**Indoor security response drone**

**Who needs it and why**
- Schools that pay for a remote security service. On an alarm, a distant pilot flies the drone to the incident, sees and speaks to the people there, and draws attention until help arrives.
- Our company installs it, and school caretakers look after it.

**What it must do**
- Show a forward view that is level at a brisk flying pace, and can be set by hand.
- Carry speech both ways, a siren and flashing lights.
- Cover a 100 m corridor in 10 s from standing, with payload.
- Fly for 0.13 h (just under 8 minutes) at a mean draw of 240 W.
- Carry a 100 g payload module, 36 x 36 x 12 mm, on a 30.5 mm square M3 pattern.

**Size and mass**
- At most 270 mm wide, to pass a half-open door with room to steer.
- At most 380 mm long and 160 mm high, to fit the dock cabinet.
- At most 1.1 kg ready to fly, without payload.

**Safety**
- Blade tips are shielded from the side. A 30 N push, as when rubbing along a wall, must not bring anything into the blades.

**Must work with**
- Installed ground stations: control at 900 MHz, video at 5.8 GHz.
- Our 22.2 V battery range.
- A level charging dock that supplies 25.2 V at 1.8 A. No plug to fit: the drone stands on it, ready for a call.

**Service**
- Caretakers replace propellers and tip shields with hand tools, without soldering.

**Making and cost**
- 300 a year.
- Middle-priced: cost matters, but after safety and readiness.
- We build small aircraft and their electronics, with a light machine shop. We cannot cut carbon-fibre sheet.

## Design

## What the corridor asks of the rotors

I size for 975 g plus 100 g of payload: 1.075 kg, or 10.5 N.

- **Hover.** Each rotor lifts 2.64 N. A 127 mm disc needs 2.64^1.5 / √(2 × 1.2 × 0.0127) = 25 W in theory, or 55 W from the battery at an assumed 45 % overall. Four take 220 W. With about 20 W for electronics, that is 240 W.
- **Energy.** 22.2 V × 1.8 Ah = 40 Wh. Using 80 % gives 32 / 240 = 0.133 h.
- **Sprint.** Leaning 45° gives 1 g, so 12 m/s comes after 1.2 s and 7 m. The other 93 m takes 7.8 s, so 9.0 s in all.
- **View.** At 12 m/s, drag is about 3.5 N for an assumed 0.04 m² drag area. The aircraft then leans about 18°, so the camera must look up by about as much.

## Four rotors through half a door

| Layout | Width | Result |
|---|---|---|
| Four 127 mm rotors on one level | two 141 mm rings: 282 mm | too wide |
| Four 114 mm rotors on one level | two 128 mm rings: 256 mm | rotor power rises by 127/114 to 245 W; 32 Wh / 265 W = 0.12 h, too short |
| 127 mm rotors on two levels, rings overlapping in plan | 102 + 141 = 243 mm | chosen |

One diagonal pair stands on the main plate and the other hangs under it, which leaves 53 mm of height between upper and lower rings. About a tenth of each lower disc lies in the wash of the rotor above. If both low rotors were on one side, that loss would need constant roll trim. On a diagonal it balances in roll and pitch.

Front and rear rotors are 200 mm apart, which leaves 59 mm between their rings. The 44 x 106 mm battery therefore lies across the direction of flight. Lengthwise it would reach over the rotors.

## Three plates, one post length

The main plate lies between two 25 mm decks. Standoffs and guard posts are all 25 mm long. Speed and flight controllers and the video transmitter sit above the plate. The auxiliary board, speaker and payload sit below.

The main plate carries the rotors. At 12 N, in a short burst, and a 69 mm lever, two arms of 10 x 3 mm see 828 / 30 = 28 MPa, far below the yield of 7075-T6, about 500 MPa. Stiffness decides the material: 4 mm phenolic would have (7 × 4³) / (71 × 3³), under a quarter, of its bending stiffness. The outer plates only span between standoffs, so I chose 2 mm phenolic; its strength in a hard landing, with pack and payload, must be worked out.

## Drive

| | Needed | Available |
|---|---|---|
| Torque in a hover | about 0.027 N m | 0.10 N m rated, 0.19 peak |
| Current at peak torque | 0.19 / 0.0055 = 35 A | 55 A a channel |
| Total thrust | 15 N for the 45° lean | about 36 N at 60 A |

The propellers sit directly on bought 2207 outrunners, whose own bearings carry them. There is no gearbox to service. The XT60 plug limits steady current to 60 A, which leaves 60 × 22.2 / 4 × an assumed 80 % = 266 W at each shaft and about 9 N a rotor. Bursts to 140 A, for 2 s at most, lift an estimated 12 N a rotor. The flight controller must enforce both limits.

## Keeping walls out of the blades

Each guard is an 8 mm tall ring, just under 3 mm thick. Two posts on the main plate and three struts from a hub hold it. Blade tips clear the ring by 4 mm. The hub is clamped under the motor, so the same four screws hold both.

On hanging rotors, lift bends the blades toward the struts, so these set the limit. I estimate contact at a 47 N side push in a hover, and about 37 N at full thrust in a fast roll.

## Camera, radios and voice

The camera turns on two shoulder screws, from 10° to 30° up. Squeezed rubber washers hold the setting. The pod's roof and floor are the stops.

The 900 MHz dipole is 140 mm long, at the right side. It stands at 48° to the floor, since upright it would reach below it. The 5.8 GHz antenna stands at the left end. The speaker faces down through the belly grille, and the microphone faces outward on a standoff.

## Power and leads

Two flush contacts in the belly take the dock's current through a fuse and a transistor on the auxiliary board. That board also watches and balances the cells, and makes 12 V and 5 V. Motor leads are tied along the inner arms. A saddle and a tie hold the battery leads, so a pull on the plug does not reach the solder.

The transistor works as an ideal diode. A plain diode would leave the cells at (25.2 − 0.4) / 6 = 4.13 V, about 93 % full, which gives 40 × (0.93 − 0.20) / 240 = 0.12 h. The transistor loses about 0.05 V: 4.19 V is about 99 %, which gives 40 × (0.99 − 0.20) / 240 = 0.13 h.

A toggle switch on the top plate, behind the hood, locks the motors during handling. Without it, only the distant pilot's disarming would hold them while the battery is plugged in. Its contact is open when locked, so a broken lead locks them too. The flight controller reads it only before the motors start, so a loose contact cannot end a flight. Once unlocked, it waits for a new start command, since the hand on the lever is close to the blades. It warns the pilot while the lock is on, lest a forgotten lock keep the drone on its dock in an alarm.

## Pieces and how they are made

| Piece | Material | Process and what it asks |
|---|---|---|
| Main plate | aluminium 7075-T6, 3 mm | routed, drilled, tapped, anodised; rounded inside corners |
| Top and belly plates | phenolic laminate, 2 mm | routed; one shared outline |
| Guards, feet (1,200 each a year) | PA6-GF30 | moulded; draft, even walls |
| Battery hood | PC-ABS | moulded even at 300 a year, for a thin shell that takes knocks; open end formed without a slide |
| Camera pod, holders, speaker cup, contact carrier, saddle | PETG | printed; lightly loaded, so 300 of each do not repay moulds |
| Charging contacts | brass C360 | turned, gold plated |
| Lamp bracket | aluminium 5052-H32 | cut and bent; spreads the strobe's heat |
| Battery pad | EPDM | die cut |
| Flight controller, auxiliary board | FR4 | etched and reflowed |

Motors, propellers, speed controller, radios, camera, battery, lights, lock switch, standoffs and fasteners are bought.

## Assembly and service

1. Fit guard posts, video transmitter, receiver, speaker, auxiliary board and speed controller to the main plate.
2. Add standoffs and light strips, then guards and motors. Solder the motor leads while their pads lie open.
3. Add the flight controller, strobe, microphone and dipole holder.
4. Close the belly and top plates, fit the pod and dipole, then strap on the battery.
5. Fit the propellers, then plug in the battery and its cell taps.

A propeller comes off with one nut. A guard needs its propeller off, two ring screws and four motor screws out, and one tie cut. The motor then passes between the struts on its leads. At the front left the pod overhangs the guard, so its two screws come out first.

## Check against the brief

| Target | Verdict |
|---|---|
| Width 270 mm | met: 243 |
| Length 380 mm | met: 341 |
| Height 160 mm | met: about 140, over the battery lead loop |
| Mass 1.1 kg | met by estimate: the first budget was 890 g, the pieces add up to about 975 g, which leaves 125 g for the changes below |
| Payload 100 g, 36 x 36 x 12 mm | met: M3 holes on 30.5 mm, 14 mm of height, 1 mm from the speaker cup |
| 0.13 h at 240 W, 22.2 V | to be tested: 0.13 h calculated from the dock, 0.133 h from a full pack; ageing and added mass call for a bigger one |
| 100 m in 10 s | to be tested: 9.0 s calculated |
| 30 N side push | to be tested: 37 N estimated at worst |
| Blade tips shielded from the side | met at rest: tips about 27 mm from the plate, ring from 25 to 33 mm. The hanging blades' bend under lift must be worked out; beyond about 1 mm, the ring must reach nearer the plate |
| Level, adjustable view | met: 10° to 30° for a lean of about 18° |
| Speech, siren, lights | fitted, with the siren from the speaker; loudness and pickup to be tested |
| 900 MHz and 5.8 GHz | fitted; range to be tested |
| Dock charging without a plug | met in layout: two flush contacts, 18 mm above the dock's face; charging to be tested |
| Service by hand tools, no soldering | propellers: met, one nut 8 mm across flats; guards: to be tested, since the motor must pass through on its leads |
| 300 a year, no carbon-fibre sheet | no carbon fibre: met, the plates are aluminium and phenolic; 300 a year: not shown until machine and assembly hours are added up |
| Middle price | not costed; pieces, moulds and labour must be priced before release |

Trade-offs, with changes where I cannot accept them. The model that follows lacks these changes; the stiffer guards, the pack's fuse and the descent on loss of link must be in and tested before it flies in a school:

- The guards suit brushing contact. I expect a hit above about 0.3 m/s to reach the blades. They are open above and below, where fingers can get into the blades, so the pilot must keep the aircraft out of people's reach. Whether that is enough is a question for the buyer, still open; if not, the rings need a mesh. Ring and struts must both be stiff enough for a bump at the speed flown near people; their added mass must be worked out, and may ask for a bigger pack.
- A docked pack starts at about 99 %. That leaves only about 1 % of flight time in hand, so the docked pack's voltage and its flight time must be measured. About 10 g of added mass, or the ageing of a pack kept full, uses that up, so a bigger pack must be worked out.
- A low ring touches the floor at a tilt of 4.7° (12 mm over 147 mm). The dipole's lower tip is about 2 mm above it. Landings need a flat floor until longer feet lift both; the height limit leaves about 20 mm for them.
- The camera pod passes only about 0.3 mm over the front left guard ring, so a push on that guard can make them touch. The pod must be raised or cut back there.
- The flight battery rail has no fuse and there is no stop button. Disarming or loss of link stops the motors, and pulling the XT60 isolates them. In flight, loss of link must bring a slow descent instead, which needs a height sensor, a way to brake from 12 m/s without the pilot, and tests. The pack needs a fuse that passes the 140 A bursts but opens on a short; its rating, its breaking capacity and its place in the leads must be worked out.
- The motor lock stops no motor that already turns. The lock, its wait for a new start command, and its warning at the installed ground stations must be tested before the drone flies in a school.

design.py (build123d, millimetres) builds the pieces and their assembly, and ends with product, the parts list, where each made piece names the folder of its shop programs. Its other words: bodies: what moves as one, the first standing still; joins: how the copies of a body hold; joints: a tree, each at 0 in the pose drawn; holds_by: the pair that keeps a setting, or hand, or load; flexible: thin and springy; stops: copies that meet at the end of a range; cables: drawn only; order: each copy with the way it comes from, and how far; show: about six seconds of the product at work; yearly: how many are made in a year; spec: the ratings, loads, sizes and flows of such a product; drives: what moves each axis; tools: tool points with their payload; balances: it walks, flies, swims or balances. Part 1 of 2:

FILE: design.py
"""Indoor security response quadcopter. +x is forward, +y left; it stands on its feet at z = 0.

One diagonal pair of rotors stands on the main plate and the other hangs under it, so that the rings may overlap in plan.
"""
import math

from build123d import *


# Decks
rotor_x, rotor_y = 100, 51
foot_h, deck_t, post_h = 18, 2, 25
main_t = 3
belly_top = foot_h + deck_t
main_z = belly_top + post_h
main_top = main_z + main_t
top_z = main_top + post_h
top_face = top_z + deck_t
corner_x, corner_y = 26, 71
mid_x, mid_y = 32, 16  # middle standoffs of the upper deck
m3_clear, m3_free, m2_clear = 3.2, 3.4, 2.2  # m3_free in moulded and printed pieces
standoff_af, post_d, post_tapped, post_edge = 5.5, 5, 10, 0.2
post_flats = (4, 5)  # across and along, for a spanner

# Main plate: a quarter of the outline and of its windows, as (x, y, radius)
pad_r, arm_w, arm_angle = 15.5, 10, 30
arm_root, arm_knee_x, rail_x, rail_w, body_x = (31, 77), 64, 104, 17, 30
pad_y = rotor_y + pad_r
frame_edge = [(*arm_root, 12), (arm_knee_x, pad_y, 50), (rotor_x + pad_r, pad_y, pad_r), (rotor_x + pad_r, 43, 15), (rail_x, 31.5, 15)]
frame_end = [(16, 73, 3), (20, arm_root[1], 3)]
bridge_x, bridge_w = 55, 9
shaft_clear = 7
stack_y, stack_pitch = -25, 30.5  # 30.5 mm flight stack pattern
video_y, video_pitch = 39, 20  # 20 mm video unit pattern
power_d, power_pad_x = 4.2, {1: 8, -1: -11}
relief_x, relief_y = (power_pad_x[-1] - power_d / 2, power_pad_x[1] + power_d / 2), -64
# Windows for leads, air and the tie on the battery leads, between ribs that tie the arms' roots together: x, y, width, length, corner radius
wire_ways = [(0, 3, 54, 16, 4), (0, -28, 50, 15, 4), (0, -46.5, 21, 16, 4), (-19.5, -51, 11, 11, 3), (0, video_y, 12, 26, 4), (0, 61.5, 24, 9, 3),
             (21, 27.5, 8, 11, 3), (-21, 27.5, 8, 11, 3), (21, 54, 8, 18, 3), (-21, 54, 8, 18, 3), (relief_x[0] - 3, relief_y, 6, 8, 2.5), (relief_x[1] + 1.5, relief_y, 3, 6, 1.4)]

# Top and belly plates
deck_w, deck_l, deck_gap, deck_recess = 80, 152, 2, (40, 4)
grille_y, grille_half, grille_web = 30, 12, 4
slot_y, slot_l, slot_w = 55, 20, 3
payload_pitch = 30.5
video_antenna_y, sma_d = 66, 6.35  # SMA bulkhead
lock_at, lock_body, lock_d, lock_l, lock_lever = (-34, 0), (8, 13, 9.5), 6, 7, (9, 10)  # toggle switch that locks the motors; its lever's length and lean
camera_lead_x, camera_lead_d = 34, 6.5  # passes the lead's plug
tap_at, tap_slot = (2, -63), (17, 4.5)  # socket for the pack's cell taps, and the slot that passes its seven sleeved tails (JST XH) and its lead's plug

# Guard, drawn from the plate's face with the body toward +x and the neighbouring rotor toward +y
ring_od, ring_id, ring_h, draft = 141, 135, 8, 1
ring_top = post_h + ring_h
hub_r, hub_t = 15, 4
strut_angles = (172, 235, 340)
strut_rows = [(11, 2, 7, 3.5), (16, 2.2, 7, 3.7), (22, 3.4, 6.4, 4.2), (31, 5.8, 5.8, 4.3), (41, 9.3, 5.6, 4.3), (51, 13.4, 5.6, 4.2), (59, 17, 5.6, 4), (64.5, 20, 6, 3.4), (67.8, 24, 7.6, 2.7), (69, 27.6, 9, 1.6)]  # radius, height, width, thickness
guard_post_r, guard_post_angles, boss_d, boss_h, head_room, guard_blend = 72.5, (88, 51), 8.4, 5, 6.2, 1.5
guard_parting = post_h + boss_h

# Foot, drawn from its corner standoff
foot_angle, foot_span, foot_bar, foot_bar_w = 63.5, 28, 3, 8.4
foot_mid, foot_root, foot_sole = 14.5, (15.5, 8), (9, 7)

# Motor: a bought 2207 outrunner, drawn from the underside of its base as far as its windows show it; its bearings are left out
motor_pcd = 16  # four M3 on the 16 mm motor pattern
base_d, base_t, base_scallop, base_recess = 28, 4, (14.5, 7.3), (9, 2.5)
tube_d, tube_shoulder_d, tube_top, journal_d, journal_play = 11, 12, 14, 4, 0.04
stator_d, stator_z, stator_h, teeth, tooth_w, shoe_t, slot_mouth, yoke_d = 22, 6.5, 7, 12, 1.6, 0.8, 1.3, 13.4
coil_r, coil_w, coil_head = (6.9, 9.8), (3.5, 4.9), 1.5
air_gap, magnet_t, poles, magnet_arc = 0.2, 2, 14, 21
magnet_r = stator_d / 2 + air_gap + magnet_t
flux_od, flux_z, flux_top, motor_edge = 28.6, 4.5, 15, 0.3
bell_under, bell_rim, bell_top, bell_seat_d, bell_skirt_id = 16, 16.8, 19.5, 13, 24.4
bell_windows, bell_spoke, bell_window_r = 6, 2.2, (6.9, 11.9)
shaft_d, shaft_out, collar_d = 5, 12, 7  # M5 propeller shaft
shaft_top = bell_top + shaft_out
lead_d, lead_sleeve_r, lead_z = 1.7, 17, 2.2

# Propeller, a bought 127 x 89: radius, width in plan, sweep, blade angle, thickness
prop_hub_d, prop_hub_h, prop_bore, blades, trailing_edge = 13, 6.5, 5.1, 3, 0.3
blade_rows = [(4.5, 7, 0, 25, 2.4), (12, 9.4, 0, 27, 2), (20, 12, 0.2, 25, 1.6), (28, 13.8, 0.4, 22, 1.4), (36, 14, 0.4, 20, 1.25), (44, 12.8, 0.2, 17.5, 1.1), (51, 10.8, -0.4, 15.5, 0.95), (57, 8, -1.2, 14, 0.8), (61, 5.2, -2, 13, 0.65), (63.3, 2.6, -2.7, 13, 0.5)]
blade_angles = (309, 10, 300, 0)
prop_nut_h, prop_nut_flange = 5, 11

# Battery, hood and straps
battery_size, pad_t = (44, 106, 29), 2
hood_w, hood_l, hood_side, hood_crown, hood_wall = 50, 113, 32.5, 36, 1.6
hood_lift, hood_lip, hood_blend, hood_pad = 3, 3, 1, (26, 96)  # the rim stays clear of the plate on packs from 26.5 high
hood_lip_lean = 3  # the lips' edges, along which the mould's halves shut on each other
strap_w, strap_t, strap_y, strap_slot = 15, 2, 11.5, (3, 18)
buckle_size, buckle_z = (5, 18, 5), 8  # on the rear side

# Camera and pod
camera_x, camera_z, camera_tilt, camera_swing = 40.5, 94.5, 20, 10
camera_w, camera_l, lens_d, lens_reach = 19, 12, 14, 13  # 19 mm micro camera
camera_play, pod_lead_in = 0.25, 0.6  # on each side
pivot_d, pivot_l, pivot_thread = 3, 3, 4  # shoulder screws, which seat on the camera
friction_d, friction_t, friction_squeeze = 6, 1.5, 0.3  # rubber washers under their heads hold the tilt
pod_w, pod_back, pod_foot_x, pod_wall, pod_ear_t, pod_ear_d = 26, 28.4, 38.5, 2, 3, 7.2
pod_brow, pod_vent_at, pod_vent = (50, 112.5), (38, 105), (6, 1.6)
pod_screw_sink = (pod_w - camera_w) / 2 - pivot_l + friction_t - friction_squeeze
pod_room = camera_w / 2 * math.cos(math.radians(camera_swing)) + camera_l / 2 * math.sin(math.radians(camera_swing))

# Boards and what holds them
board_t, board_washer_t, grommet_hole, grommet_d, grommet_below, grommet_above, nut_h = 1.6, 1, 4, 6.5, 3, 2.4, 2.4
aux_size, controller_size, esc_size, board_corner = (58, 52), (42, 42), (42, 44), 3
grommet_h = grommet_below + board_t + grommet_above
grommet_z = (main_top + nut_h, main_top + nut_h + grommet_h)
esc_z, controller_z = (z + grommet_below for z in grommet_z)
aux_z = main_z - nut_h - board_washer_t
aux_side_y, aux_side_pitch, aux_signal_x, aux_outer_x = 4, 7, 11.6, 21  # places of its sockets
stack_stud_l, stack_stud_top = 35, grommet_z[1] + grommet_h + 4.8
capacitor_x, capacitor_y, capacitor_d, capacitor_l, capacitor_lead = -3, -60, 10, 20, 0.8
capacitor_z, saddle_l = esc_z + board_t + capacitor_lead / 2, 6
video_size, receiver_size, receiver_y = (33, 33, 11), (18, 11, 3.5), -62
cup_d, cup_h, cup_wall, cup_screw_x, cup_ear_d, speaker_d, speaker_h = 40, 19, 2, 24.5, 8, 36, 5
contact_x, contact_head, contact_shank, contact_tail, carrier_t = 8.2, 5, 3, 3, 3

# Lights, dipole and plugs
strip_t, strip_w, strip_start, tie_w, tie_t = 1.6, 5, 22, 2.5, 0.9
tie_x, lead_tie_r = (40, 73), 34
lamp_y, lamp_z, lamp_size, lamp_t, lamp_pitch = -54, 61.5, 20, 1.5, 15
bracket_t, bracket_x, bracket_foot, bracket_h, bracket_screw_x, bracket_pitch, bracket_corner = 2, 27, 14, 24, 18, 8, 2
sleeve_wall, sleeve_grip, sleeve_slit, sleeve_boss_d, sleeve_boss_z = 1.5, 0.08, 1, 9, 7
dipole_out, dipole_lean, dipole_l, dipole_d, dipole_hub_d, dipole_hub_l, dipole_stem = 11, 48, 140, 1.8, 4, 13, (2.6, 7)
microphone_d, microphone_h, microphone_out, glue_gap = 6, 2.7, 9, 0.1
plug_at, plug_turn, plug_lean, plug_section, plug_pins, plug_grip = (5.5, -83, 81), 28, 27, (16, 8), 7.2, 0.01  # XT60
xh_plug, xh_socket, xh_floor, xh_pitch = (17, 5, 7.5), (20, 7.5, 8), 2.5, 2.5  # JST XH, seven poles
wrap_lead_x, power_pad_y, power_bow = 3, -48, {1: (7, -81, 61), -1: (-9.5, -82, 62)}


def polar(r, angle):
    return r * math.cos(math.radians(angle)), r * math.sin(math.radians(angle))


def four(x, y):
    """A place in each quarter, in the order of the rotors: front left, front right, rear right, rear left."""
    return [(x, y), (x, -y), (-x, -y), (-x, y)]


def square(pitch, y=0):
    return [(a, y + b) for a, b in four(pitch / 2, pitch / 2)]


def from_rotor(x, y):
    """Turns a place seen from a rotor into one in the front left quarter, and back."""
    return rotor_x - x, rotor_y - y


def arm_edge(x, side):
    """The y of an inner arm's outer (1) or inner (-1) edge at x."""
    return rotor_y - (rotor_x - x) * math.tan(math.radians(arm_angle)) + side * arm_w / 2 / math.cos(math.radians(arm_angle))


def rounded(corners):
    """A face through (x, y, radius) corners."""
    with BuildSketch() as sketch:
        with BuildLine():
            Polyline(*[c[:2] for c in corners], close=True)
        make_face()
        for x, y, radius in corners:
            if radius:
                fillet(sketch.vertices().sort_by_distance((x, y, 0))[0], radius)
    return sketch.sketch


def turned(profile):
    """The half section of a round piece, from (radius, z) points."""
    with BuildSketch(Plane.XZ) as sketch:
        with BuildLine():
            Polyline(*profile, close=True)
        make_face()
    return sketch.sketch


guard_posts = [polar(guard_post_r, a) for a in guard_post_angles]
motor_holes = [polar(motor_pcd / 2, arm_angle + 45 + 90 * k) for k in range(4)]
foot_screw = (corner_x - polar(foot_span, foot_angle)[0], corner_y - polar(foot_span, foot_angle)[1])
bracket_screws = [(bracket_screw_x, lamp_y + side * bracket_pitch / 2) for side in (-1, 1)]
cup_screws = [(side * cup_screw_x, video_y) for side in (1, -1)]
arm_slope = math.atan2(arm_root[1] - pad_y, arm_knee_x - arm_root[0])


# The main plate needs its stiffness and strength, and is 7075;
# the top and belly plates only span between standoffs, and are phenolic laminate
def make_main_plate():
    quarter = frame_end + frame_edge
    left = quarter + [(x, -y, r) for x, y, r in reversed(quarter)]
    knee_x, inner_y = arm_knee_x - arm_w * math.tan(arm_slope / 2), pad_y - arm_w
    window_x, rail_in = rotor_x - pad_r + 1, rail_x - rail_w
    bridge_in, bridge_out = bridge_x - bridge_w / 2, bridge_x + bridge_w / 2
    arm_window = [(body_x, inner_y + (knee_x - body_x) * math.tan(arm_slope), 4), (body_x, 23, 3), (41, arm_edge(41, 1), 6), (window_x, arm_edge(window_x, 1), 3), (window_x, inner_y, 2.5), (knee_x, inner_y, 60)]
    rail_window = [(bridge_out, arm_edge(bridge_out, -1), 4), (bridge_out, -arm_edge(bridge_out, -1), 4), (rail_in, -arm_edge(rail_in, -1), 5), (rail_in, arm_edge(rail_in, -1), 5)]
    bridge_window = [(37, arm_edge(37, -1), 3), (37, -arm_edge(37, -1), 3), (bridge_in, -arm_edge(bridge_in, -1), 2.5), (bridge_in, arm_edge(bridge_in, -1), 2.5)]
    with BuildPart() as plate:
        extrude(rounded(left + [(-x, -y, r) for x, y, r in left]), main_t, dir=(0, 0, 1))
        for window, signs in ((arm_window, four(1, 1)), (rail_window, [(1, 1), (-1, 1)]), (bridge_window, [(1, 1), (-1, 1)])):
            for sx, sy in signs:
                extrude(rounded([(sx * x, sy * y, r) for x, y, r in window]), main_t, dir=(0, 0, 1), mode=Mode.SUBTRACT)
        with BuildSketch():
            for x, y, *size in wire_ways:
                with Locations((x, y)):
                    RectangleRounded(*size)
            with Locations(*four(rotor_x, rotor_y)):
                Circle(shaft_clear / 2)
            screws = [(corner_x, corner_y), (mid_x, mid_y), *[from_rotor(*p) for p in guard_posts + motor_holes]]
            with Locations(*[p for s in screws for p in four(*s)], *square(stack_pitch, stack_y)):
                Circle(m3_clear / 2)
            with Locations(*square(video_pitch, video_y)):
                Circle(m2_clear / 2)
            with Locations(*bracket_screws, *cup_screws):  # tapped M3
                Circle(1.5)
        extrude(amount=main_t, mode=Mode.SUBTRACT)
    return plate.part


def deck_outline():
    """The waisted outline of the top and belly plates, with their corner holes and two grilles."""
    apex = grille_web / math.sqrt(2)
    opening = rounded([(apex, 0, 1.5), (grille_half, apex - grille_half, 1.5), (grille_half, grille_half - apex, 1.5)])
    recess_w, recess_d = deck_recess
    with BuildSketch() as deck:
        Rectangle(deck_w, deck_l)
        with Locations(*four(rotor_x, rotor_y)):
            Circle(ring_od / 2 + deck_gap, mode=Mode.SUBTRACT)
        fillet(deck.vertices(), 4.5)
        for side in (1, -1):
            y = side * deck_l / 2
            add(rounded([(-recess_w / 2, y, 0), (recess_d - recess_w / 2, y - side * recess_d, 3), (recess_w / 2 - recess_d, y - side * recess_d, 3), (recess_w / 2, y, 0)]), mode=Mode.SUBTRACT)
        fillet([v for v in deck.vertices() if abs(abs(v.X) - recess_w / 2) < 0.01], 3)
        with Locations((0, grille_y), (0, -grille_y)), PolarLocations(0, 4):
            add(opening, mode=Mode.SUBTRACT)
        with Locations(*four(corner_x, corner_y)):
            Circle(m3_clear / 2, mode=Mode.SUBTRACT)
    return deck.sketch


def make_belly_plate():
    with BuildPart() as plate:
        extrude(deck_outline(), deck_t)
        with BuildSketch():
            with Locations((0, slot_y), (0, -slot_y)):
                SlotOverall(slot_l, slot_w)
            with Locations(*square(payload_pitch), *four(*foot_screw)):
                Circle(m3_clear / 2)
        extrude(amount=deck_t, mode=Mode.SUBTRACT)
    return plate.part


def make_top_plate():
    with BuildPart() as plate:
        extrude(deck_outline(), deck_t)
        with BuildSketch():  # slots and holes for straps, antenna, switch and leads
            with Locations(*four(hood_w / 2 + strap_slot[0] / 2, strap_y)):
                RectangleRounded(*strap_slot, 1.4)
            with Locations(*four(mid_x, mid_y)):
                Circle(m3_clear / 2)
            with Locations((0, video_antenna_y)):
                Circle(6.5 / 2)
            with Locations(lock_at):
                Circle(lock_d / 2 + 0.1)
            with Locations((camera_lead_x, 0)):
                Circle(camera_lead_d / 2)
            with Locations(tap_at):
                RectangleRounded(*tap_slot, 1.4)
        extrude(amount=deck_t, mode=Mode.SUBTRACT)
    return plate.part


def post_bore():
    """M3 in each end of a post, and the tapping hole right through."""
    return turned([(0, 0), (1.5, 0), (1.5, post_tapped), (1.25, post_tapped), (1.25, post_h - post_tapped), (1.5, post_h - post_tapped), (1.5, post_h), (0, post_h)])


def make_standoff():
    with BuildPart() as standoff:
        with BuildSketch():
            RegularPolygon(standoff_af / 2, 6, major_radius=False)
        extrude(amount=post_h)
        revolve(post_bore(), Axis.Z, mode=Mode.SUBTRACT)
    return standoff.part


def make_guard_post():
    with BuildPart() as post:
        Cylinder(post_d / 2, post_h, align=(Align.CENTER, Align.CENTER, Align.MIN))
        chamfer(post.edges().filter_by(GeomType.CIRCLE), post_edge)
        with Locations((0, 0, post_h / 2)), GridLocations(post_flats[0] + post_d, 0, 2, 1):
            Box(post_d, post_d, post_flats[1], mode=Mode.SUBTRACT)
        revolve(post_bore(), Axis.Z, mode=Mode.SUBTRACT)
    return post.part


def strut_sections(angle):
    """Oval sections square to a strut's line."""
    faces = []
    for k, (r, z, width, thick) in enumerate(strut_rows):
        before, after = strut_rows[max(k - 1, 0)], strut_rows[min(k + 1, len(strut_rows) - 1)]
        plane = Plane((*polar(r, angle), z), x_dir=(*polar(1, angle + 90), 0), z_dir=(*polar(after[0] - before[0], angle), after[1] - before[1]))
        with BuildSketch(plane) as section:
            with BuildLine():
                Spline(*[(width / 2 * u, thick / 2 * v) for u, v in (polar(1, 90 + 45 * i) for i in range(8))], periodic=True)
            make_face()
        faces.append(section.sketch)
    return faces


def ring_outline(z):
    """The ring's outside at z, drafted from the parting, and blended into its two bosses."""
    inset = (guard_parting - z) * math.tan(math.radians(draft))
    with BuildSketch(Plane.XY.offset(z)) as outline:
        Circle(ring_od / 2 - inset)
        with Locations(*guard_posts):
            Circle(boss_d / 2 - inset)
        fillet([v for v in outline.vertices() if abs(math.hypot(v.X, v.Y) - ring_od / 2 + inset) < 0.01 and abs(v.Y) > 1], guard_blend + inset)
    return outline.sketch


def make_guard():
    lean, inner, outer = math.tan(math.radians(draft)), ring_id / 2, ring_od / 2
    with BuildPart() as guard:
        loft([ring_outline(guard_parting), ring_outline(post_h)], ruled=True)
        with Locations((0, 0, guard_parting)):
            Cone(outer, outer - lean * (ring_h - boss_h), ring_h - boss_h, align=(Align.CENTER, Align.CENTER, Align.MIN))
        with Locations((0, 0, post_h)):
            Cone(inner, inner + lean * ring_h, ring_h, align=(Align.CENTER, Align.CENTER, Align.MIN), mode=Mode.SUBTRACT)
        revolve(turned([(0, 0), (hub_r - 0.1, 0), (hub_r, hub_t / 2), (hub_r - 0.1, hub_t), (0, hub_t)]), Axis.Z)
        for angle in strut_angles:
            loft(strut_sections(angle))
        with BuildSketch():
            Circle(shaft_clear / 2)
            with Locations(*motor_holes, *guard_posts):
                Circle(m3_free / 2)
        extrude(amount=ring_top, mode=Mode.SUBTRACT)
        with Locations(*[(x, y, ring_top) for x, y in guard_posts]):
            Hole(head_room / 2, ring_h - boss_h)
    return guard.part


def foot_core():
    """The hollow that keeps a foot's walls even."""
    with BuildPart() as core:
        for z, size in ((0, (9, 3.4)), (3 - foot_h + 1, (4.6, 2.6))):
            with BuildSketch(Plane.XY.offset(z)), Locations((foot_mid, 0)):
                SlotOverall(*size)
        loft()
    return core.part


def make_foot():
    with BuildPart() as foot:
        with BuildSketch():
            SlotCenterPoint((foot_span / 2, 0), (0, 0), foot_bar_w)
        extrude(amount=-foot_bar, taper=2)
        for z, size in ((-foot_bar, foot_root), (-foot_h, foot_sole)):
            with BuildSketch(Plane.XY.offset(z)), Locations((foot_mid, 0)):
                RectangleRounded(*size, 2.5)
        loft()
        fillet(foot.faces().sort_by(Axis.Z)[0].edges(), 0.8)
        add(foot_core(), mode=Mode.SUBTRACT)
        with Locations((0, 0), (foot_span, 0)):
            Hole(m3_free / 2)
    return foot.part


def make_motor_base():
    with BuildPart() as base:
        bore, (recess_d, recess_h) = (journal_d + journal_play) / 2, base_recess
        revolve(turned([(base_d / 2, 0), (base_d / 2, base_t), (tube_shoulder_d / 2, base_t), (tube_shoulder_d / 2, stator_z), (tube_d / 2, stator_z), (tube_d / 2, tube_top),
                        (bore, tube_top), (bore, recess_h), (recess_d / 2, recess_h), (recess_d / 2, 0)]), Axis.Z)
        with BuildSketch():
            with PolarLocations(base_scallop[0], 4):
                Circle(base_scallop[1])
            with PolarLocations(motor_pcd / 2, 4, 45):
                Circle(1.5)
        extrude(amount=base_t, mode=Mode.SUBTRACT)
    return base.part


def bell_window():
    """A cooling window between two spokes."""
    half = 180 / bell_windows
    with BuildSketch() as window:
        Circle(bell_window_r[1])
        Circle(bell_window_r[0], mode=Mode.SUBTRACT)
        apex = bell_spoke / 2 / math.sin(math.radians(half))
        Polygon((apex, 0), (apex + polar(20, -half)[0], polar(20, -half)[1]), (apex + polar(20, half)[0], polar(20, half)[1]), align=None, mode=Mode.INTERSECT)
        fillet(window.vertices().filter_by(lambda v: abs(v.Y) > 1), 1.5)
    return window.sketch


def make_bell():
    skirt_z, rim = stator_z + stator_h, flux_od / 2
    with BuildPart() as bell:
        revolve(turned([(magnet_r, skirt_z), (magnet_r, flux_top), (rim, flux_top), (rim, bell_rim - 0.6), (rim - 1, bell_rim + 0.4), (bell_seat_d / 2 + 0.5, bell_top - 0.5), (bell_seat_d / 2, bell_top),
                        (shaft_d / 2, bell_top), (shaft_d / 2, bell_under), (bell_skirt_id / 2, bell_under), (bell_skirt_id / 2, skirt_z)]), Axis.Z)
        with BuildSketch(Plane.XY.offset(bell_under)), PolarLocations(0, bell_windows):
            add(bell_window())
        extrude(amount=bell_top - bell_under, mode=Mode.SUBTRACT)
    return bell.part


def make_flux_ring():
    with BuildPart() as magnet:
        revolve(turned([(magnet_r - magnet_t, stator_z), (magnet_r + 0.1, stator_z), (magnet_r + 0.1, stator_z + stator_h), (magnet_r - magnet_t, stator_z + stator_h)]), Axis.Z, magnet_arc)
    with BuildPart() as ring:
        revolve(turned([(magnet_r, flux_z), (flux_od / 2 - motor_edge, flux_z), (flux_od / 2, flux_z + motor_edge), (flux_od / 2, flux_top), (magnet_r, flux_top)]), Axis.Z)
        with PolarLocations(0, poles):
            add(magnet.part)
    return ring.part


def make_shaft():
    r, journal, retainer = shaft_d / 2, journal_d / 2, base_recess[1] - journal_play
    with BuildPart() as shaft:
        revolve(turned([(0, retainer - 2), (r, retainer - 1.5), (r + 0.5, retainer), (journal, retainer), (journal, tube_top), (collar_d / 2, tube_top), (collar_d / 2, bell_under),
                        (r, bell_under), (r, shaft_top - 0.4), (r - 0.4, shaft_top), (0, shaft_top)]), Axis.Z)
    return shaft.part


def make_stator_core():
    with BuildPart() as core:
        with BuildSketch(Plane.XY.offset(stator_z)):
            Circle(stator_d / 2)
            Circle(stator_d / 2 - shoe_t, mode=Mode.SUBTRACT)
            with PolarLocations(stator_d / 2, teeth, 180 / teeth):
                Rectangle(3, slot_mouth, mode=Mode.SUBTRACT)
            Circle(yoke_d / 2)
            with PolarLocations(0, teeth):
                Rectangle(stator_d / 2 - shoe_t / 2, tooth_w, align=(Align.MIN, Align.CENTER))
            Circle(tube_d / 2, mode=Mode.SUBTRACT)
        extrude(amount=stator_h)
    return core.part


def make_winding():
    with BuildPart() as coil:  # widens outward with its slot
        for r, width in zip(coil_r, coil_w):
            with BuildSketch(Plane((r, 0, stator_z + stator_h / 2), x_dir=(0, 0, 1), z_dir=(1, 0, 0))):
                SlotOverall(stator_h + 2 * coil_head, width)
        loft(ruled=True)
        with Locations((0, 0, stator_z)):
            Box(stator_d, tooth_w, stator_h, align=(Align.MIN, Align.CENTER, Align.MIN), mode=Mode.SUBTRACT)
    with BuildPart() as winding:
        with PolarLocations(0, teeth):
            add(coil.part)
        revolve(turned([(8, 5.1), (9, 5.1), (9, 5.9), (8, 5.9)]), Axis.Z)  # links from coil to coil
        with BuildSketch(Plane((8.2, 0, lead_z), x_dir=(0, 1, 0), z_dir=(1, 0, 0))):  # sleeve over the three leads
            SlotOverall(6, 2.8)
        extrude(amount=lead_sleeve_r - 8.2)
        with Locations((9, 0, 4.4)):
            Box(1.2, 2, 2.4)
    return winding.part


def make_tube(outside, bore, height):
    with BuildPart() as tube:
        revolve(turned([(bore / 2, 0), (outside / 2, 0), (outside / 2, height), (bore / 2, height)]), Axis.Z)
    return tube.part


def blade_sections(angle):
    """Flat-bottomed aerofoils of a blade that turns anticlockwise, round at the nose and thin at the tail."""
    faces = []
    for r, width, sweep, pitch, thick in blade_rows:
        rise = width / 2 * math.tan(math.radians(pitch))
        nose, tail = Vector(sweep + width / 2, prop_hub_h / 2 + rise), Vector(sweep - width / 2, prop_hub_h / 2 - rise)
        lift, edge, chord = Vector(0, thick), Vector(0, trailing_edge / 2), tail - nose
        with BuildSketch(Plane((*polar(r, angle), 0), x_dir=(*polar(1, angle + 90), 0), z_dir=(*polar(1, angle), 0))) as section:
            with BuildLine():
                Line(tail + edge, tail - edge)
                Bezier(tail - edge, nose + chord * 0.3 - edge, nose - lift * 0.4, nose)
                Bezier(nose, nose + lift * 0.8, nose + chord * 0.35 + lift * 1.3, tail + edge)
            make_face()
        faces.append(section.sketch)
    return faces


def make_propeller_ccw():
    with BuildPart() as propeller:
        with BuildSketch():
            Circle(prop_hub_d / 2)
        extrude(amount=prop_hub_h, taper=draft)
        for k in range(blades):
            loft(blade_sections(360 * k / blades))
        Hole(prop_bore / 2)
    return propeller.part


def make_propeller_cw():
    with BuildPart() as propeller:
        add(make_propeller_ccw())
        mirror(about=Plane.XZ, mode=Mode.REPLACE)
    return propeller.part


def hood_section(bottom, grow=0):
    """The hood's arched outside, from the top plate's face."""
    half = hood_w / 2 + grow
    eave = half - (hood_side - hood_lift) * math.tan(math.radians(draft))
    skirt = [(half, hood_lift), (half, bottom)] if bottom < hood_lift else [(half, hood_lift)]
    with BuildSketch() as section:
        with BuildLine():
            Polyline((eave, hood_side + grow), *skirt, *[(-x, z) for x, z in reversed(skirt)], (-eave, hood_side + grow))
            ThreePointArc((eave, hood_side + grow), (0, hood_crown + grow), (-eave, hood_side + grow))
        make_face()
    return section.sketch


def hood_room():
    """The pack's room: closed at the left end, with two lips at the open right end."""
    inner, end = hood_w / 2 - hood_wall, hood_l / 2 - hood_wall
    with BuildPart() as room:
        with BuildSketch(Plane.XY.offset(hood_lift)):
            Rectangle(2 * inner, 2 * end)
        extrude(amount=hood_crown, taper=draft)
        with BuildSketch(Plane.XY.offset(hood_lift)), Locations((0, -end)):  # the opening between the lips
            Rectangle(2 * (inner - hood_lip), 20)
        extrude(amount=hood_crown, taper=hood_lip_lean)
        extrude(Plane.XZ * hood_section(-1, 1 - hood_wall).moved(Pos(0, -1)), hood_l, both=True, mode=Mode.INTERSECT)
        fillet([e for e in room.edges() if e.center().Z > hood_lift + 1 and e.center().Y > 1 - end], hood_blend)
    return room.part


def make_battery_hood():
    with BuildPart() as hood:
        with BuildSketch(Plane.XY.offset(hood_lift)):
            Rectangle(2 * hood_w, hood_l)
        extrude(amount=hood_crown + 1, taper=draft)
        extrude(Plane.XZ * hood_section(hood_lift), hood_l, both=True, mode=Mode.INTERSECT)
        add(hood_room(), mode=Mode.SUBTRACT)
    return hood.part


def make_hood_pad():
    with BuildPart() as pad:  # as squeezed between hood and pack; it spreads the straps' pull and leaves the cells room to swell
        with Locations((0, 0, pad_t + battery_size[2])):
            Box(*hood_pad, hood_crown, align=(Align.CENTER, Align.CENTER, Align.MIN))
        add(hood_room(), mode=Mode.INTERSECT)
    return pad.part


def make_battery_pad():
    with BuildPart() as pad:
        with BuildSketch():
            RectangleRounded(battery_size[0] - 4, battery_size[1] - 10, 4)
            with Locations((0, grille_y), (0, -grille_y), (0, 0)):
                RectangleRounded(20, 20, 3, mode=Mode.SUBTRACT)
        extrude(amount=pad_t)
    return pad.part


def make_battery():
    with BuildPart() as battery:
        Box(*battery_size, align=(Align.CENTER, Align.CENTER, Align.MIN))
        fillet(battery.edges(), 3.5)
    return battery.part


def make_strap():
    with BuildPart() as strap:
        with BuildSketch(Plane.XZ) as loop:
            add(hood_section(-deck_t - strap_t, strap_t))
            fillet(loop.vertices().filter_by(lambda v: abs(v.Y - hood_lift) > 1), strap_t)
            with Locations((0.5 - hood_w / 2 - strap_t, buckle_z)):  # the tail, laid back from the buckle
                RectangleRounded(strap_t + 0.5, hood_side - buckle_z, 0.8, align=(Align.MAX, Align.MIN))
            add(hood_section(-deck_t), mode=Mode.SUBTRACT)
        extrude(amount=strap_w / 2, both=True)
        with BuildSketch(Plane.XZ), Locations((-hood_w / 2, buckle_z)):
            RectangleRounded(buckle_size[0], buckle_size[2], 1.5, align=(Align.MAX, Align.CENTER))
        extrude(amount=buckle_size[1] / 2, both=True)
    return strap.part


def pod_line(x, above):
    """The point at x on a line that runs so far above the camera's axis."""
    tilt = math.radians(camera_tilt)
    return x, camera_z + (x - camera_x) * math.tan(tilt) + above / math.cos(tilt)


def make_camera_pod():
    brow_x, brow_z = pod_brow
    lip = (brow_x + 0.6, brow_z - 2.4)
    chin = pod_line(brow_x + 5, -pod_room - pod_wall)
    cheek = camera_w / 2 + camera_play
    with BuildPart() as pod:
        side = [(pod_back, top_face, 0), (pod_foot_x, top_face, 0), (*pod_line(pod_foot_x, -pod_room - pod_wall), 2), (*chin, 1), (lip[0] - 1.2, lip[1] - 0.4, 0), (*lip, 0), (brow_x, brow_z, 0), (pod_back, brow_z - 5, 4)]
        extrude(Plane.XZ * rounded(side), pod_w / 2, both=True)
        with BuildSketch(Plane.XY.offset(top_face)):  # ears on the middle standoffs
            SlotCenterPoint((mid_x, 0), (mid_x, mid_y), pod_ear_d)
            with Locations((pod_back, 0)):
                Rectangle(mid_x - pod_back, 2 * mid_y + pod_ear_d, align=(Align.MIN, Align.CENTER))
        extrude(amount=pod_ear_t)
        with BuildSketch(Plane.XZ):  # the camera's corners meet this room's roof and floor at the ends of its tilt
            Polygon(*[pod_line(x, s * pod_room) for x, s in ((pod_back + pod_wall, -1), (70, -1), (70, 1), (pod_back + pod_wall, 1))], align=None)
        extrude(amount=cheek, both=True, mode=Mode.SUBTRACT)
        chamfer([e for e in pod.edges() if abs(abs(e.center().Y) - cheek) < 0.01 and e.center().X > brow_x and e.length > camera_w], pod_lead_in)
        for side in (1, -1):
            with BuildSketch(Plane.XZ.offset(side * cheek)), Locations(pod_vent_at):
                SlotOverall(*pod_vent)
            extrude(amount=side * pod_w, mode=Mode.SUBTRACT)
        with BuildSketch(Plane.XY.offset(top_face)):
            with Locations((camera_lead_x, 0)):
                Circle(camera_lead_d / 2)
        extrude(amount=camera_z - top_face, mode=Mode.SUBTRACT)
        with Locations((mid_x, mid_y, top_face + pod_ear_t), (mid_x, -mid_y, top_face + pod_ear_t)):
            Hole(m3_free / 2, pod_ear_t)
        with Locations(*[Plane((camera_x, s * pod_w / 2, camera_z), z_dir=(0, s, 0)) for s in (1, -1)]):
            CounterBoreHole(pivot_d / 2 + 0.15, friction_d / 2 + 0.4, pod_screw_sink, pod_w / 2)
    return pod.part


def make_camera():
    with BuildPart() as camera:
        Box(camera_l, camera_w, camera_w)
        fillet(camera.edges().filter_by(Axis.X), 1.5)
        with BuildSketch():  # M12 lens
            with BuildLine():
                Polyline((lens_reach - 0.6, 5), (lens_reach, 5.6), (lens_reach, lens_d / 2), (lens_reach - 5, lens_d / 2), (lens_reach - 5, 6), (0, 6), (0, 0), (lens_reach + 0.8, 0))
                RadiusArc((lens_reach + 0.8, 0), (lens_reach - 0.6, 5), -10)
            make_face()
        revolve(axis=Axis.X)
        with Locations(*[Plane((0, s * camera_w / 2, 0), z_dir=(0, s, 0)) for s in (1, -1)]):
            Hole(1, 5)
    return camera.part


def post_sleeve(reach):
    """A slit clip that springs onto a standoff's hexagon and fills the height between the plates, with an arched boss toward -y."""
    bore = (standoff_af - sleeve_grip) / 2
    with BuildPart() as sleeve:
        with BuildSketch():
            RegularPolygon(bore + sleeve_wall, 6, major_radius=False)
        extrude(amount=post_h)
        with BuildSketch(Plane.XZ):
            Rectangle(sleeve_boss_d, sleeve_boss_z, align=(Align.CENTER, Align.MIN))
            with Locations((0, sleeve_boss_z)):
                Circle(sleeve_boss_d / 2)
        extrude(amount=reach)
        with BuildSketch():
            RegularPolygon(bore, 6, major_radius=False)
            Rectangle(sleeve_slit, standoff_af, align=(Align.CENTER, Align.MIN))
        extrude(amount=post_h, mode=Mode.SUBTRACT)
        Cone(0.6 * standoff_af, 0.45 * standoff_af, 1.5, align=(Align.CENTER, Align.CENTER, Align.MIN), mode=Mode.SUBTRACT)  # lead-in
    return sleeve.part


dipole_seat = Plane((0, -dipole_out, sleeve_boss_z), x_dir=(-polar(1, dipole_lean)[1], 0, polar(1, dipole_lean)[0]), z_dir=(polar(1, dipole_lean)[0], 0, polar(1, dipole_lean)[1]))


def make_dipole_holder():
    with BuildPart() as holder:  # an open cradle for the T's hub and stem
        add(post_sleeve(dipole_out + dipole_hub_d / 2))
        for way, width, both in ((dipole_seat.z_dir, dipole_hub_d, True), (dipole_seat.x_dir, dipole_stem[0], False)):
            with BuildSketch(Plane(dipole_seat.origin, x_dir=(0, -1, 0), z_dir=way)):
                SlotCenterPoint((dipole_hub_d, 0), (0, 0), width + 2 * glue_gap)
            extrude(amount=dipole_hub_l, both=both, mode=Mode.SUBTRACT)
        with Locations((0, corner_y - arm_root[1] - strip_t / 2)):  # it bridges the light strip
            Box(sleeve_boss_d, strip_t + 1, strip_w - main_t + 0.4, align=(Align.CENTER, Align.CENTER, Align.MIN), mode=Mode.SUBTRACT)
    return holder.part


def make_microphone_holder():
    with BuildPart() as holder:
        add(post_sleeve(microphone_out))
        with Locations(Plane((0, -microphone_out, sleeve_boss_z), z_dir=(0, -1, 0))):  # seat, facing out at the room
            Hole(microphone_d / 2 + glue_gap, microphone_h)
        with BuildSketch(Plane.YZ), Locations((microphone_h - microphone_out - 0.3, sleeve_boss_z)):  # way for its lead
            Circle(1.2)
        extrude(amount=sleeve_boss_d, mode=Mode.SUBTRACT)
    return holder.part


def make_dipole():
    half = [(dipole_hub_d / 2, dipole_hub_l / 2), (dipole_d / 2, dipole_hub_l / 2 + 3), (dipole_d / 2, dipole_l / 2), (0, dipole_l / 2)]
    with BuildPart() as dipole:
        revolve(turned([(r, -z) for r, z in reversed(half)] + half), Axis.Z)
        with BuildSketch(Plane.YZ):  # stem of the T, where the coaxial lead leaves
            Circle(dipole_stem[0] / 2)
        extrude(amount=dipole_stem[1])
    return dipole.part


def make_video_antenna():
    with BuildPart() as antenna:
        revolve(turned([(0, -8), (sma_d / 2, -8), (sma_d / 2, 0), (4.5, 0), (4.5, 2), (2.2, 5), (1.6, 8), (1.6, 28), (6, 30), (7, 32), (7, 40), (5, 43), (0, 44)]), Axis.Z)
    return antenna.part


def make_lock_switch():
    lever, lean = lock_lever
    with BuildPart() as switch:  # hangs under the top plate, with its bushing up through it
        Box(*lock_body, align=(Align.CENTER, Align.CENTER, Align.MAX))
        Cylinder(lock_d / 2, lock_l, align=(Align.CENTER, Align.CENTER, Align.MIN))
        with Locations(Pos(0, 0, lock_l - 1) * Rot(lean, 0, 0)):
            Cone(1, 1.2, lever, align=(Align.CENTER, Align.CENTER, Align.MIN))
    return switch.part


def make_speaker_cup():
    with BuildPart() as cup:  # closed back for the speaker
        seat_r, wall_r = speaker_d / 2 + 0.15, cup_d / 2 - cup_wall - 1
        revolve(turned([(0, 0), (cup_d / 2, 0), (cup_d / 2, -cup_h), (seat_r, -cup_h), (seat_r, 2 - cup_h), (wall_r, 2 - cup_h), (wall_r, -cup_wall), (0, -cup_wall)]), Axis.Z)
        with BuildSketch():
            SlotCenterToCenter(2 * cup_screw_x, cup_ear_d)
        extrude(amount=-cup_wall)
        with Locations((cup_screw_x, 0), (-cup_screw_x, 0)):
            Hole(m3_free / 2, cup_wall)
        with Locations(*square(video_pitch)):  # room for the heads of the video transmitter's screws
            Hole(2.3, cup_wall)
        with BuildSketch(Plane((0, 0, -9), z_dir=(0, -1, 0))):
            Circle(2)
        extrude(amount=cup_d, mode=Mode.SUBTRACT)
    return cup.part


def make_speaker():
    r = speaker_d / 2
    with BuildPart() as speaker:
        revolve(turned([(0, 0.8), (6, 1.6), (r - 2, 0.4), (r - 2, 0), (r, 0), (r, 2), (r - 2, 2), (9, 3.6), (9, speaker_h), (0, speaker_h)]), Axis.Z)
    return speaker.part


def make_contact_carrier():
    x, y = foot_screw
    with BuildPart() as carrier:  # insulates the charging contacts from the belly plate
        extrude(rounded([(-x - 4.5, -y - 4.5, 4), (x + 4.5, -y - 4.5, 4), (x + 4.5, -y + 4, 4), (contact_x + 4.5, 4.5 - grille_y, 4), (-contact_x - 4.5, 4.5 - grille_y, 4), (-x - 4.5, -y + 4, 4)]), carrier_t, dir=(0, 0, 1))
        with BuildSketch():
            with Locations((x, -y), (-x, -y)):
                Circle(m3_free / 2)
            with Locations((contact_x, -grille_y), (-contact_x, -grille_y)):
                Circle(contact_shank / 2 + 0.1)
            with Locations((0, -40)):
                RectangleRounded(13, 10, 3)
        extrude(amount=carrier_t, mode=Mode.SUBTRACT)
    return carrier.part


contact_top = carrier_t + contact_tail
contact_outside = [(contact_head / 2 - 0.4, -deck_t), (contact_head / 2, 0.4 - deck_t), (contact_head / 2, 0), (contact_shank / 2, 0), (contact_shank / 2, contact_top - 0.3), (contact_shank / 2 - 0.3, contact_top)]
solder_cup_d = 1.5


def make_charging_contact():
    with BuildPart() as contact:
        revolve(turned([(0, -deck_t), *contact_outside, (solder_cup_d / 2, contact_top), (solder_cup_d / 2, carrier_t), (0, carrier_t - 0.45)]), Axis.Z)
    return contact.part


lamp_screws = [(s * lamp_pitch / 2, s * lamp_pitch / 2) for s in (1, -1)]


def make_lamp_bracket():
    t, x = bracket_t, bracket_x
    with BuildPart() as bracket:  # spreads the strobe's heat
        extrude(Plane.XZ * rounded([(x - bracket_foot, 0, 0), (x, 0, 2 * t), (x, bracket_h, 0), (x - t, bracket_h, 0), (x - t, t, t), (x - bracket_foot, t, 0)]), lamp_size / 2, both=True)
        fillet(bracket.edges().filter_by(Axis.Z).group_by(Axis.X)[0] + bracket.edges().filter_by(Axis.X).group_by(Axis.Z)[-1], bracket_corner)
        with Locations(*[(sx, sy - lamp_y, t) for sx, sy in bracket_screws]):
            Hole(m3_clear / 2, t)
        with Locations(Plane.YZ.offset(x)), Locations(*[(u, lamp_z - main_top + v) for u, v in lamp_screws]):
            Hole(1, t)
    return bracket.part


def make_lamp():
    with BuildPart() as lamp:
        with BuildSketch():
            RectangleRounded(lamp_size, lamp_size, 2)
            with Locations(*lamp_screws):
                Circle(m2_clear / 2, mode=Mode.SUBTRACT)
        extrude(amount=lamp_t)
        with BuildSketch(Plane.XY.offset(lamp_t)):
            RectangleRounded(12, 12, 2.5)
        extrude(amount=0.8)
    return lamp.part


def make_board(size, hole):
    with BuildPart() as board:
        with BuildSketch():
            RectangleRounded(*size, board_corner)
            with Locations(*square(stack_pitch)):
                Circle(hole / 2, mode=Mode.SUBTRACT)
        extrude(amount=board_t)
    return board.part


def make_flight_controller():
    return make_board(controller_size, grommet_hole)


def make_auxiliary_board():
    return make_board(aux_size, m3_clear)


def make_speed_controller():
    with BuildPart() as esc:
        add(make_board(esc_size, grommet_hole))
        with BuildSketch(), Locations((-1.5, -esc_size[1] / 2)):  # battery pads
            RectangleRounded(27, 12, 2)
        extrude(amount=board_t)
        for z, way in ((board_t, 1), (0, -1)):  # twelve power transistors on each face
            with BuildSketch(Plane.XY.offset(z)), GridLocations(7.5, 6.5, 4, 3):
                Rectangle(6, 5)
            extrude(amount=way)
        with Locations((0, esc_size[1] / 2 - 2.5, board_t + 1.45)):  # signal socket
            Box(10, 4.3, 2.9)
    return esc.part


def make_capacitor():
    with BuildPart() as capacitor:
        Cylinder(capacitor_d / 2, capacitor_l, align=(Align.CENTER, Align.CENTER, Align.MIN))
        fillet(capacitor.edges().filter_by(GeomType.CIRCLE), 0.8)
        with BuildSketch(), Locations((2.5, 0), (-2.5, 0)):
            Circle(capacitor_lead / 2)
        extrude(amount=-11)
    return capacitor.part


def make_grommet():
    r, neck = grommet_d / 2, grommet_hole / 2
    with BuildPart() as grommet:
        revolve(turned([(1.5, 0), (r, 0), (r, grommet_below), (neck, grommet_below), (neck, grommet_below + board_t), (r - 0.5, grommet_below + board_t), (r - 0.8, grommet_h), (1.5, grommet_h)]), Axis.Z)
    return grommet.part


def make_video_transmitter():
    with BuildPart() as unit:
        with BuildSketch():
            RectangleRounded(*video_size[:2], 3)
        extrude(amount=video_size[2])
        with Locations((0, 0, video_size[2])), GridLocations(0, 4, 1, 7):
            Box(video_size[0], 2, 4, mode=Mode.SUBTRACT)
        with BuildSketch(), Locations(*square(video_pitch)):
            Circle(1)
        extrude(amount=5.5, mode=Mode.SUBTRACT)
    return unit.part


def make_block(size, radius):
    with BuildPart() as block:
        Box(*size, align=(Align.CENTER, Align.CENTER, Align.MIN))
        fillet(block.edges(), radius)
    return block.part


def make_light_strip():
    edge = [(strip_start, arm_root[1], 0), *frame_edge, (rail_x, 1, 0)]
    with BuildPart() as strip:
        with BuildSketch():
            with BuildLine():
                FilletPolyline(*[from_rotor(x, y) for x, y, _ in edge], radius=[r for _, _, r in frame_edge])
                offset(amount=strip_t, side=Side.LEFT, kind=Kind.INTERSECTION)
            make_face()
        extrude(amount=strip_w, dir=(0, 0, -1))
    return strip.part


def make_tie(inside, head):
    """A cable tie drawn up round a section."""
    with BuildPart() as tie:
        with BuildSketch(Plane.YZ):
            held = Polygon(*inside, align=None)
            offset(amount=tie_t)
            with Locations(head):
                Rectangle(2.6, 3.4)
            add(held, mode=Mode.SUBTRACT)
        extrude(amount=tie_w / 2, both=True)
    return tie.part


def make_strip_tie():
    return make_tie([(-strip_t, -strip_w), (0, -strip_w), (arm_w, -main_t), (arm_w, 0), (-strip_t, 0)], (arm_w + 1.5, -main_t / 2 - 0.5))


def make_lead_tie():
    half = arm_w / 2
    return make_tie([(-half, -main_t), (half, -main_t), (half, 0), (3, lead_d + 0.2), (-3, lead_d + 0.2), (-half, 0)], (half + 1.5, -main_t / 2))


def plug_outline(grow=0):
    """The XT60 section, with two corners cut off as its key."""
    w, t = plug_section[0] / 2 + grow, plug_section[1] / 2 + grow
    return rounded([(-w, -t + 2.6, 0.5), (-w + 2.6, -t, 0.5), (w, -t, 0.8), (w, t, 0.8), (-w + 2.6, t, 0.5), (-w, t - 2.6, 0.5)])


def make_power_plug():
    with BuildPart() as plug:
        extrude(plug_outline(), 13, dir=(0, 0, 1))
        extrude(Pos(0, 0, 6) * plug_outline(-0.8), 7, dir=(0, 0, 1), mode=Mode.SUBTRACT)
    return plug.part


def make_battery_plug():
    with BuildPart() as plug:
        extrude(Pos(0, 0, 6) * plug_outline(plug_grip - 0.8), 7, dir=(0, 0, 1))
        extrude(Pos(0, 0, 13) * plug_outline(), 7, dir=(0, 0, 1))
        with Locations((0, 0, 16.5)), GridLocations(0, plug_section[1], 1, 2):  # finger grips
            Box(8, 0.8, 4, mode=Mode.SUBTRACT)
    return plug.part


def make_plug_cap():
    with BuildPart() as cap:
        loft([plug_outline(0.2), Pos(0, 0, -8) * plug_outline(-0.6)])
        with Locations((plug_pins / 2, 0), (-plug_pins / 2, 0)):
            Hole(2.3)
    return cap.part


def make_power_lead(side):
    """One 12 AWG lead, from its pad on the speed controller up into the plug."""
    x, bow = power_pad_x[side], power_bow[side]
    z = esc_z + board_t + power_d / 2
    pin = [(plug_place * Pos(side * plug_pins / 2, 0, -depth)).position for depth in (9, 0)]
    with BuildPart() as wire:
        with BuildLine() as way:
            Line((x, power_pad_y, z), (x, relief_y - saddle_l / 2, z))
            Spline((x, relief_y - saddle_l / 2, z), bow, pin[0], tangents=[(0, -1, 0), pin[1] - pin[0]])
            Line(*pin)
        with BuildSketch(Plane.XZ.offset(-power_pad_y)), Locations((x, z)):
            Circle(power_d / 2)
        sweep(path=way.line)
    return wire.part


def make_lead_saddle():
    left, right = relief_x
    with BuildPart() as saddle:  # bears the capacitor and both leads under their tie
        with BuildSketch(), Locations(((left + right) / 2, relief_y)):
            RectangleRounded(right - left, saddle_l, 1)
        extrude(amount=esc_z + board_t - main_top)
        with BuildSketch(Plane.XZ), Locations((capacitor_x, capacitor_z - main_top)):
            Circle(capacitor_d / 2 + 0.15)
        extrude(amount=saddle_l - relief_y, mode=Mode.SUBTRACT)
    return saddle.part


def make_relief_tie():
    """Goes through the main plate, over the capacitor and the leads, and under the receiver."""
    (left, right), r, z = relief_x, power_d / 2, esc_z + board_t + power_d / 2
    crown, foot, half = capacitor_z + capacitor_d / 2 + 0.05, main_z - receiver_size[2], receiver_size[0] / 2
    return make_tie([(left, main_z), (-half, foot), (half, foot), (right, main_z), (right, z + 0.45 * r), (right - 0.55 * r, z + r), (capacitor_x + 1, crown),
                     (capacitor_x - 1, crown), (left + 0.55 * r, z + r), (left, z + 0.45 * r)], (right + 1.5, esc_z))


def make_lead_wrap():
    with BuildPart() as wrap:
        with BuildSketch():
            RectangleRounded(17, 11.5, 3)  # three turns, drawn tight on both leads
            with Locations((-2, -5)):  # the outer turn's end
                RectangleRounded(18, 3, 0.8)
            with Locations((-3, -6.5)), GridLocations(4, 0, 3, 1):  # its creases
                Circle(0.5, mode=Mode.SUBTRACT)
            SlotOverall(2 * wrap_lead_x + power_d, power_d, mode=Mode.SUBTRACT)
        extrude(amount=5, both=True)
    return wrap.part


def make_xh_plug():
    with BuildPart() as plug:  # its wires leave at z = 0
        Box(*xh_plug, align=(Align.CENTER, Align.CENTER, Align.MIN))
        with Locations((0, 0, xh_plug[2])), GridLocations(xh_pitch, 0, 7, 1):
            Box(1.2, 1.2, 6, mode=Mode.SUBTRACT)
        with Locations((0, -xh_plug[1] / 2, xh_plug[2] - 3)), GridLocations(xh_pitch, 0, 7, 1):  # windows for the contacts' barbs
            Box(1.2, 1.2, 3, mode=Mode.SUBTRACT)
    return plug.part


def make_tap_socket():
    with BuildPart() as socket:
        Box(*xh_socket, align=(Align.CENTER, Align.CENTER, Align.MIN))
        with Locations((0, 0, xh_floor)):
            Box(xh_plug[0] - 2 * plug_grip, xh_plug[1] - 2 * plug_grip, xh_socket[2], align=(Align.CENTER, Align.CENTER, Align.MIN), mode=Mode.SUBTRACT)
    return socket.part


def make_screw(d, length, head, socket_af):
    """A screw from its head's (radius, z) outline."""
    with BuildPart() as screw:
        revolve(turned([(0, -length), (0.38 * d, -length), (d / 2, 0.12 * d - length), (d / 2, 0), *head, (0, head[-1][1])]), Axis.Z)
        with BuildSketch(Plane.XY.offset(head[-1][1])):
            RegularPolygon(socket_af / 2, 6, major_radius=False)
        extrude(amount=-0.55 * head[-1][1], mode=Mode.SUBTRACT)
    return screw.part


def make_button_screw(length):
    return make_screw(3, length, [(2.85, 0), (2.85, 0.25), (2.6, 0.7), (2.05, 1.25), (1.25, 1.65)], 2)


def make_m2_screw(length):
    return make_screw(2, length, [(1.9, 0), (1.9, 1.8), (1.75, 2)], 1.5)


def make_pivot_screw():
    with BuildPart() as screw:
        add(make_screw(2, pivot_l + pivot_thread, [(2.5, 0), (2.5, 1.8), (2.3, 2)], 2))
        Cylinder(pivot_d / 2, pivot_l, align=(Align.CENTER, Align.CENTER, Align.MAX))
    return screw.part


def make_nut(d, af, height, collar=0):
    with BuildPart() as nut:
        with BuildSketch():
            RegularPolygon(af / 2, 6, major_radius=False)
        extrude(amount=height)
        if collar:
            with Locations((0, 0, height)):
                Cone(0.47 * af, 0.4 * af, collar, align=(Align.CENTER, Align.CENTER, Align.MIN))
        Hole(d / 2)
    return nut.part


def make_propeller_nut():
    with BuildPart() as nut:
        add(make_nut(shaft_d, 8, prop_nut_h - 1.4, 1.4))
        revolve(turned([(shaft_d / 2, 0), (prop_nut_flange / 2, 0), (prop_nut_flange / 2, 0.6), (3.9, 1.2), (shaft_d / 2, 1.2)]), Axis.Z)
    return nut.part


def make_stud(length):
    with BuildPart() as stud:
        Cylinder(1.5, length, align=(Align.CENTER, Align.CENTER, Align.MAX))
        chamfer(stud.edges().filter_by(GeomType.CIRCLE), 0.35)
    return stud.part


def make_disc(d, height):
    with BuildPart() as disc:
        Cylinder(d / 2, height, align=(Align.CENTER, Align.CENTER, Align.MIN))
    return disc.part

# Places. A station has its origin on the main plate's face under a motor, and z away from the plate.
rotors = ["front left", "front right", "rear right", "rear left"]
upright = [1, -1, 1, -1]
over = Rot(180, 0, 0)
stations = [Pos(rotor_x, rotor_y, main_top) * Rot(0, 0, 180), Pos(rotor_x, -rotor_y, main_z) * Rot(0, 180, 0), Pos(-rotor_x, -rotor_y, main_top), Pos(-rotor_x, rotor_y, main_z) * over]
motors = [s * Pos(0, 0, hub_t) * Rot(0, 0, arm_angle) for s in stations]
prop_z = [(m * Pos(0, 0, bell_top + prop_hub_h / 2)).position.Z - prop_hub_h / 2 for m in motors]
propellers = [Pos(x, y, z) * Rot(0, 0, a) for (x, y), z, a in zip(four(rotor_x, rotor_y), prop_z, blade_angles)]
corners, middles, stack = four(corner_x, corner_y), four(mid_x, mid_y), square(stack_pitch, stack_y)
feet = [Pos(x, y, foot_h) * Rot(0, 0, math.degrees(math.atan2(b - y, a - x))) for (x, y), (a, b) in zip(corners, four(*foot_screw))]
camera_place = Pos(camera_x, 0, camera_z) * Rot(0, -camera_tilt, 0)
lamp_place = Location(Plane.YZ.offset(bracket_x)) * Pos(lamp_y, lamp_z)
plug_place = Pos(*plug_at) * Rot(0, 0, plug_turn) * Rot(0, plug_lean, 0)
wrap_place = Pos(7, -82, 116) * Rot(0, 0, plug_turn) * Rot(0, -25, 0)
balance_place = Pos(18.5, -70, 113) * Rot(0, 0, plug_turn) * Rot(0, 25, 0) * Rot(0, 0, 90)
tap_plug_place = Pos(*tap_at, top_face + xh_floor + xh_plug[2]) * Rot(0, 180, 0)
dipole_place = Pos(corner_x, -corner_y, main_top) * Location(dipole_seat)
camera_pivots = [camera_place * Pos(0, s * (pod_w / 2 - pod_screw_sink)) * Rot(-90 * s, 0, 0) for s in (1, -1)]
strip_ties = [Pos(*from_rotor(x, pad_y + max(arm_knee_x - x, 0) * math.tan(arm_slope))) * Rot(0, 0, -math.degrees(arm_slope) * (x < arm_knee_x)) for x in tie_x]
lead_tie = Rot(0, 0, arm_angle) * Pos(lead_tie_r, 0)
foot_under = foot_h - foot_bar

if __name__ == "__main__":
    standoff, guard_post, guard, foot = make_standoff(), make_guard_post(), make_guard(), make_foot()
    base, core, winding, bell, flux_ring, shaft = make_motor_base(), make_stator_core(), make_winding(), make_bell(), make_flux_ring(), make_shaft()
    cw, ccw, friction_washer, board_washer, grommet = make_propeller_cw(), make_propeller_ccw(), make_tube(friction_d, pivot_d, friction_t), make_tube(6, m3_clear, board_washer_t), make_grommet()
    m3x6, m3x10, m3x12, m3x14 = (make_button_screw(length) for length in (6, 10, 12, 14))
    m2x4, m2x8, pivot_screw = make_m2_screw(4), make_m2_screw(8), make_pivot_screw()
    stud, stack_stud = make_stud(20), make_stud(stack_stud_l)
    nut, lock_nut, prop_nut = make_nut(3, 5.5, nut_h), make_nut(3, 5.5, nut_h, 1.6), make_propeller_nut()
    strip, strip_tie, wire_tie, strap, contact = make_light_strip(), make_strip_tie(), make_lead_tie(), make_strap(), make_charging_contact()
    assembly = Compound(children=[
        Pos(0, 0, main_z) * make_main_plate(),  # Main plate-1
        Pos(0, 0, foot_h) * make_belly_plate(),  # Belly plate-1
        Pos(0, 0, top_z) * make_top_plate(),  # Top plate-1
        *[Pos(x, y, z) * standoff for z, places in ((belly_top, corners), (main_top, corners + middles)) for x, y in places],  # Standoff
        *[Pos(x, y, main_top - main_t / 2 + 10) * stud for x, y in corners],  # Stud
        *[Pos(x, y, main_z) * over * m3x10 for x, y in middles],  # Standoff screw
        *[place * foot for place in feet],  # Foot
        *[Pos(x, y, foot_under) * over * m3x12 for x, y in corners],  # Belly screw
        *[Pos(x, y, foot_under) * over * m3x10 for x, y in four(*foot_screw) if y > 0],  # Foot screw
        *[Pos(x, y, belly_top) * lock_nut for x, y in four(*foot_screw) if y > 0],  # Foot nut
        *[Pos(x, y, foot_under) * over * m3x14 for x, y in four(*foot_screw) if y < 0],  # Carrier screw
        *[Pos(x, y, belly_top + carrier_t) * lock_nut for x, y in four(*foot_screw) if y < 0],  # Carrier nut
        Pos(0, 0, belly_top) * make_contact_carrier(),  # Contact carrier-1
        *[Pos(x, -grille_y, belly_top) * contact for x in (contact_x, -contact_x)],  # Charging contact
        *[Pos(x, y, top_face) * m3x10 for x, y in corners + middles[2:]],  # Top screw
        *[s * guard for s in stations],  # Guard
        *[s * Pos(*p) * guard_post for s in stations for p in guard_posts],  # Guard post
        *[s * Pos(*p, -main_t) * over * m3x10 for s in stations for p in guard_posts],  # Post screw
        *[s * Pos(*p, guard_parting) * m3x12 for s in stations for p in guard_posts],  # Ring screw
        *[m * base for m in motors],  # Motor base
        *[m * core for m in motors],  # Stator core
        *[m * winding for m in motors],  # Stator winding
        *[m * shaft for m in motors],  # Shaft
        *[m * bell for m in motors],  # Bell
        *[m * flux_ring for m in motors],  # Flux ring
        *[s * Pos(*p, -main_t) * over * m3x10 for s in stations for p in motor_holes],  # Motor screw
        *[place * cw for place in propellers[1::2]],  # Clockwise propeller
        *[place * ccw for place in propellers[::2]],  # Anticlockwise propeller
        *[m * Pos(0, 0, bell_top + prop_hub_h) * prop_nut for m in motors],  # Propeller nut
        *[s * strip for s in stations],  # Light strip
        *[s * place * strip_tie for s in stations for place in strip_ties],  # Strip tie
        *[s * lead_tie * wire_tie for s in stations],  # Lead tie
        Pos(0, stack_y, aux_z) * Rot(0, 180, 0) * make_auxiliary_board(),  # Auxiliary board-1
        *[Pos(x, y, aux_z) * board_washer for x, y in stack],  # Board washer
        *[Pos(x, y, stack_stud_top) * stack_stud for x, y in stack],  # Stack stud
        *[Pos(x, y, z) * nut for z in (main_top, main_z - nut_h) for x, y in stack],  # Stack nut
        *[Pos(x, y, aux_z - board_t) * over * lock_nut for x, y in stack],  # Stack lock nut
        *[Pos(x, y, z) * grommet for z in grommet_z for x, y in stack],  # Grommet
        Pos(0, stack_y, esc_z) * make_speed_controller(),  # Speed controller-1
        Pos(capacitor_x, capacitor_y, capacitor_z) * Rot(90, 0, 0) * make_capacitor(),  # Capacitor-1
        Pos(0, stack_y, controller_z) * make_flight_controller(),  # Flight controller-1
        *[Pos(x, y, grommet_z[1] + grommet_h) * lock_nut for x, y in stack],  # Stack lock nut
        Pos(0, video_y, main_top) * make_video_transmitter(),  # Video transmitter-1
        Pos(0, video_y, main_z) * make_speaker_cup(),  # Speaker cup-1
        *[Pos(x, y, main_z) * over * m2x8 for x, y in square(video_pitch, video_y)],  # Video screw
        *[Pos(x, y, main_z - cup_wall) * over * m3x6 for x, y in cup_screws],  # Cup screw
        Pos(0, video_y, main_z - cup_h) * make_speaker(),  # Speaker-1
        Pos(0, receiver_y, main_z) * over * make_block(receiver_size, 1),  # Receiver-1
        Pos(0, lamp_y, main_top) * make_lamp_bracket(),  # Lamp bracket-1
        *[Pos(x, y, main_top + bracket_t) * m3x6 for x, y in bracket_screws],  # Bracket screw
        lamp_place * make_lamp(),  # Strobe lamp-1
        *[lamp_place * Pos(u, v, lamp_t) * m2x4 for u, v in lamp_screws],  # Lamp screw
        Pos(corner_x, -corner_y, main_top) * make_dipole_holder(),  # Dipole holder-1
        dipole_place * make_dipole(),  # Dipole-1
        Pos(-corner_x, -corner_y, main_top) * make_microphone_holder(),  # Microphone holder-1
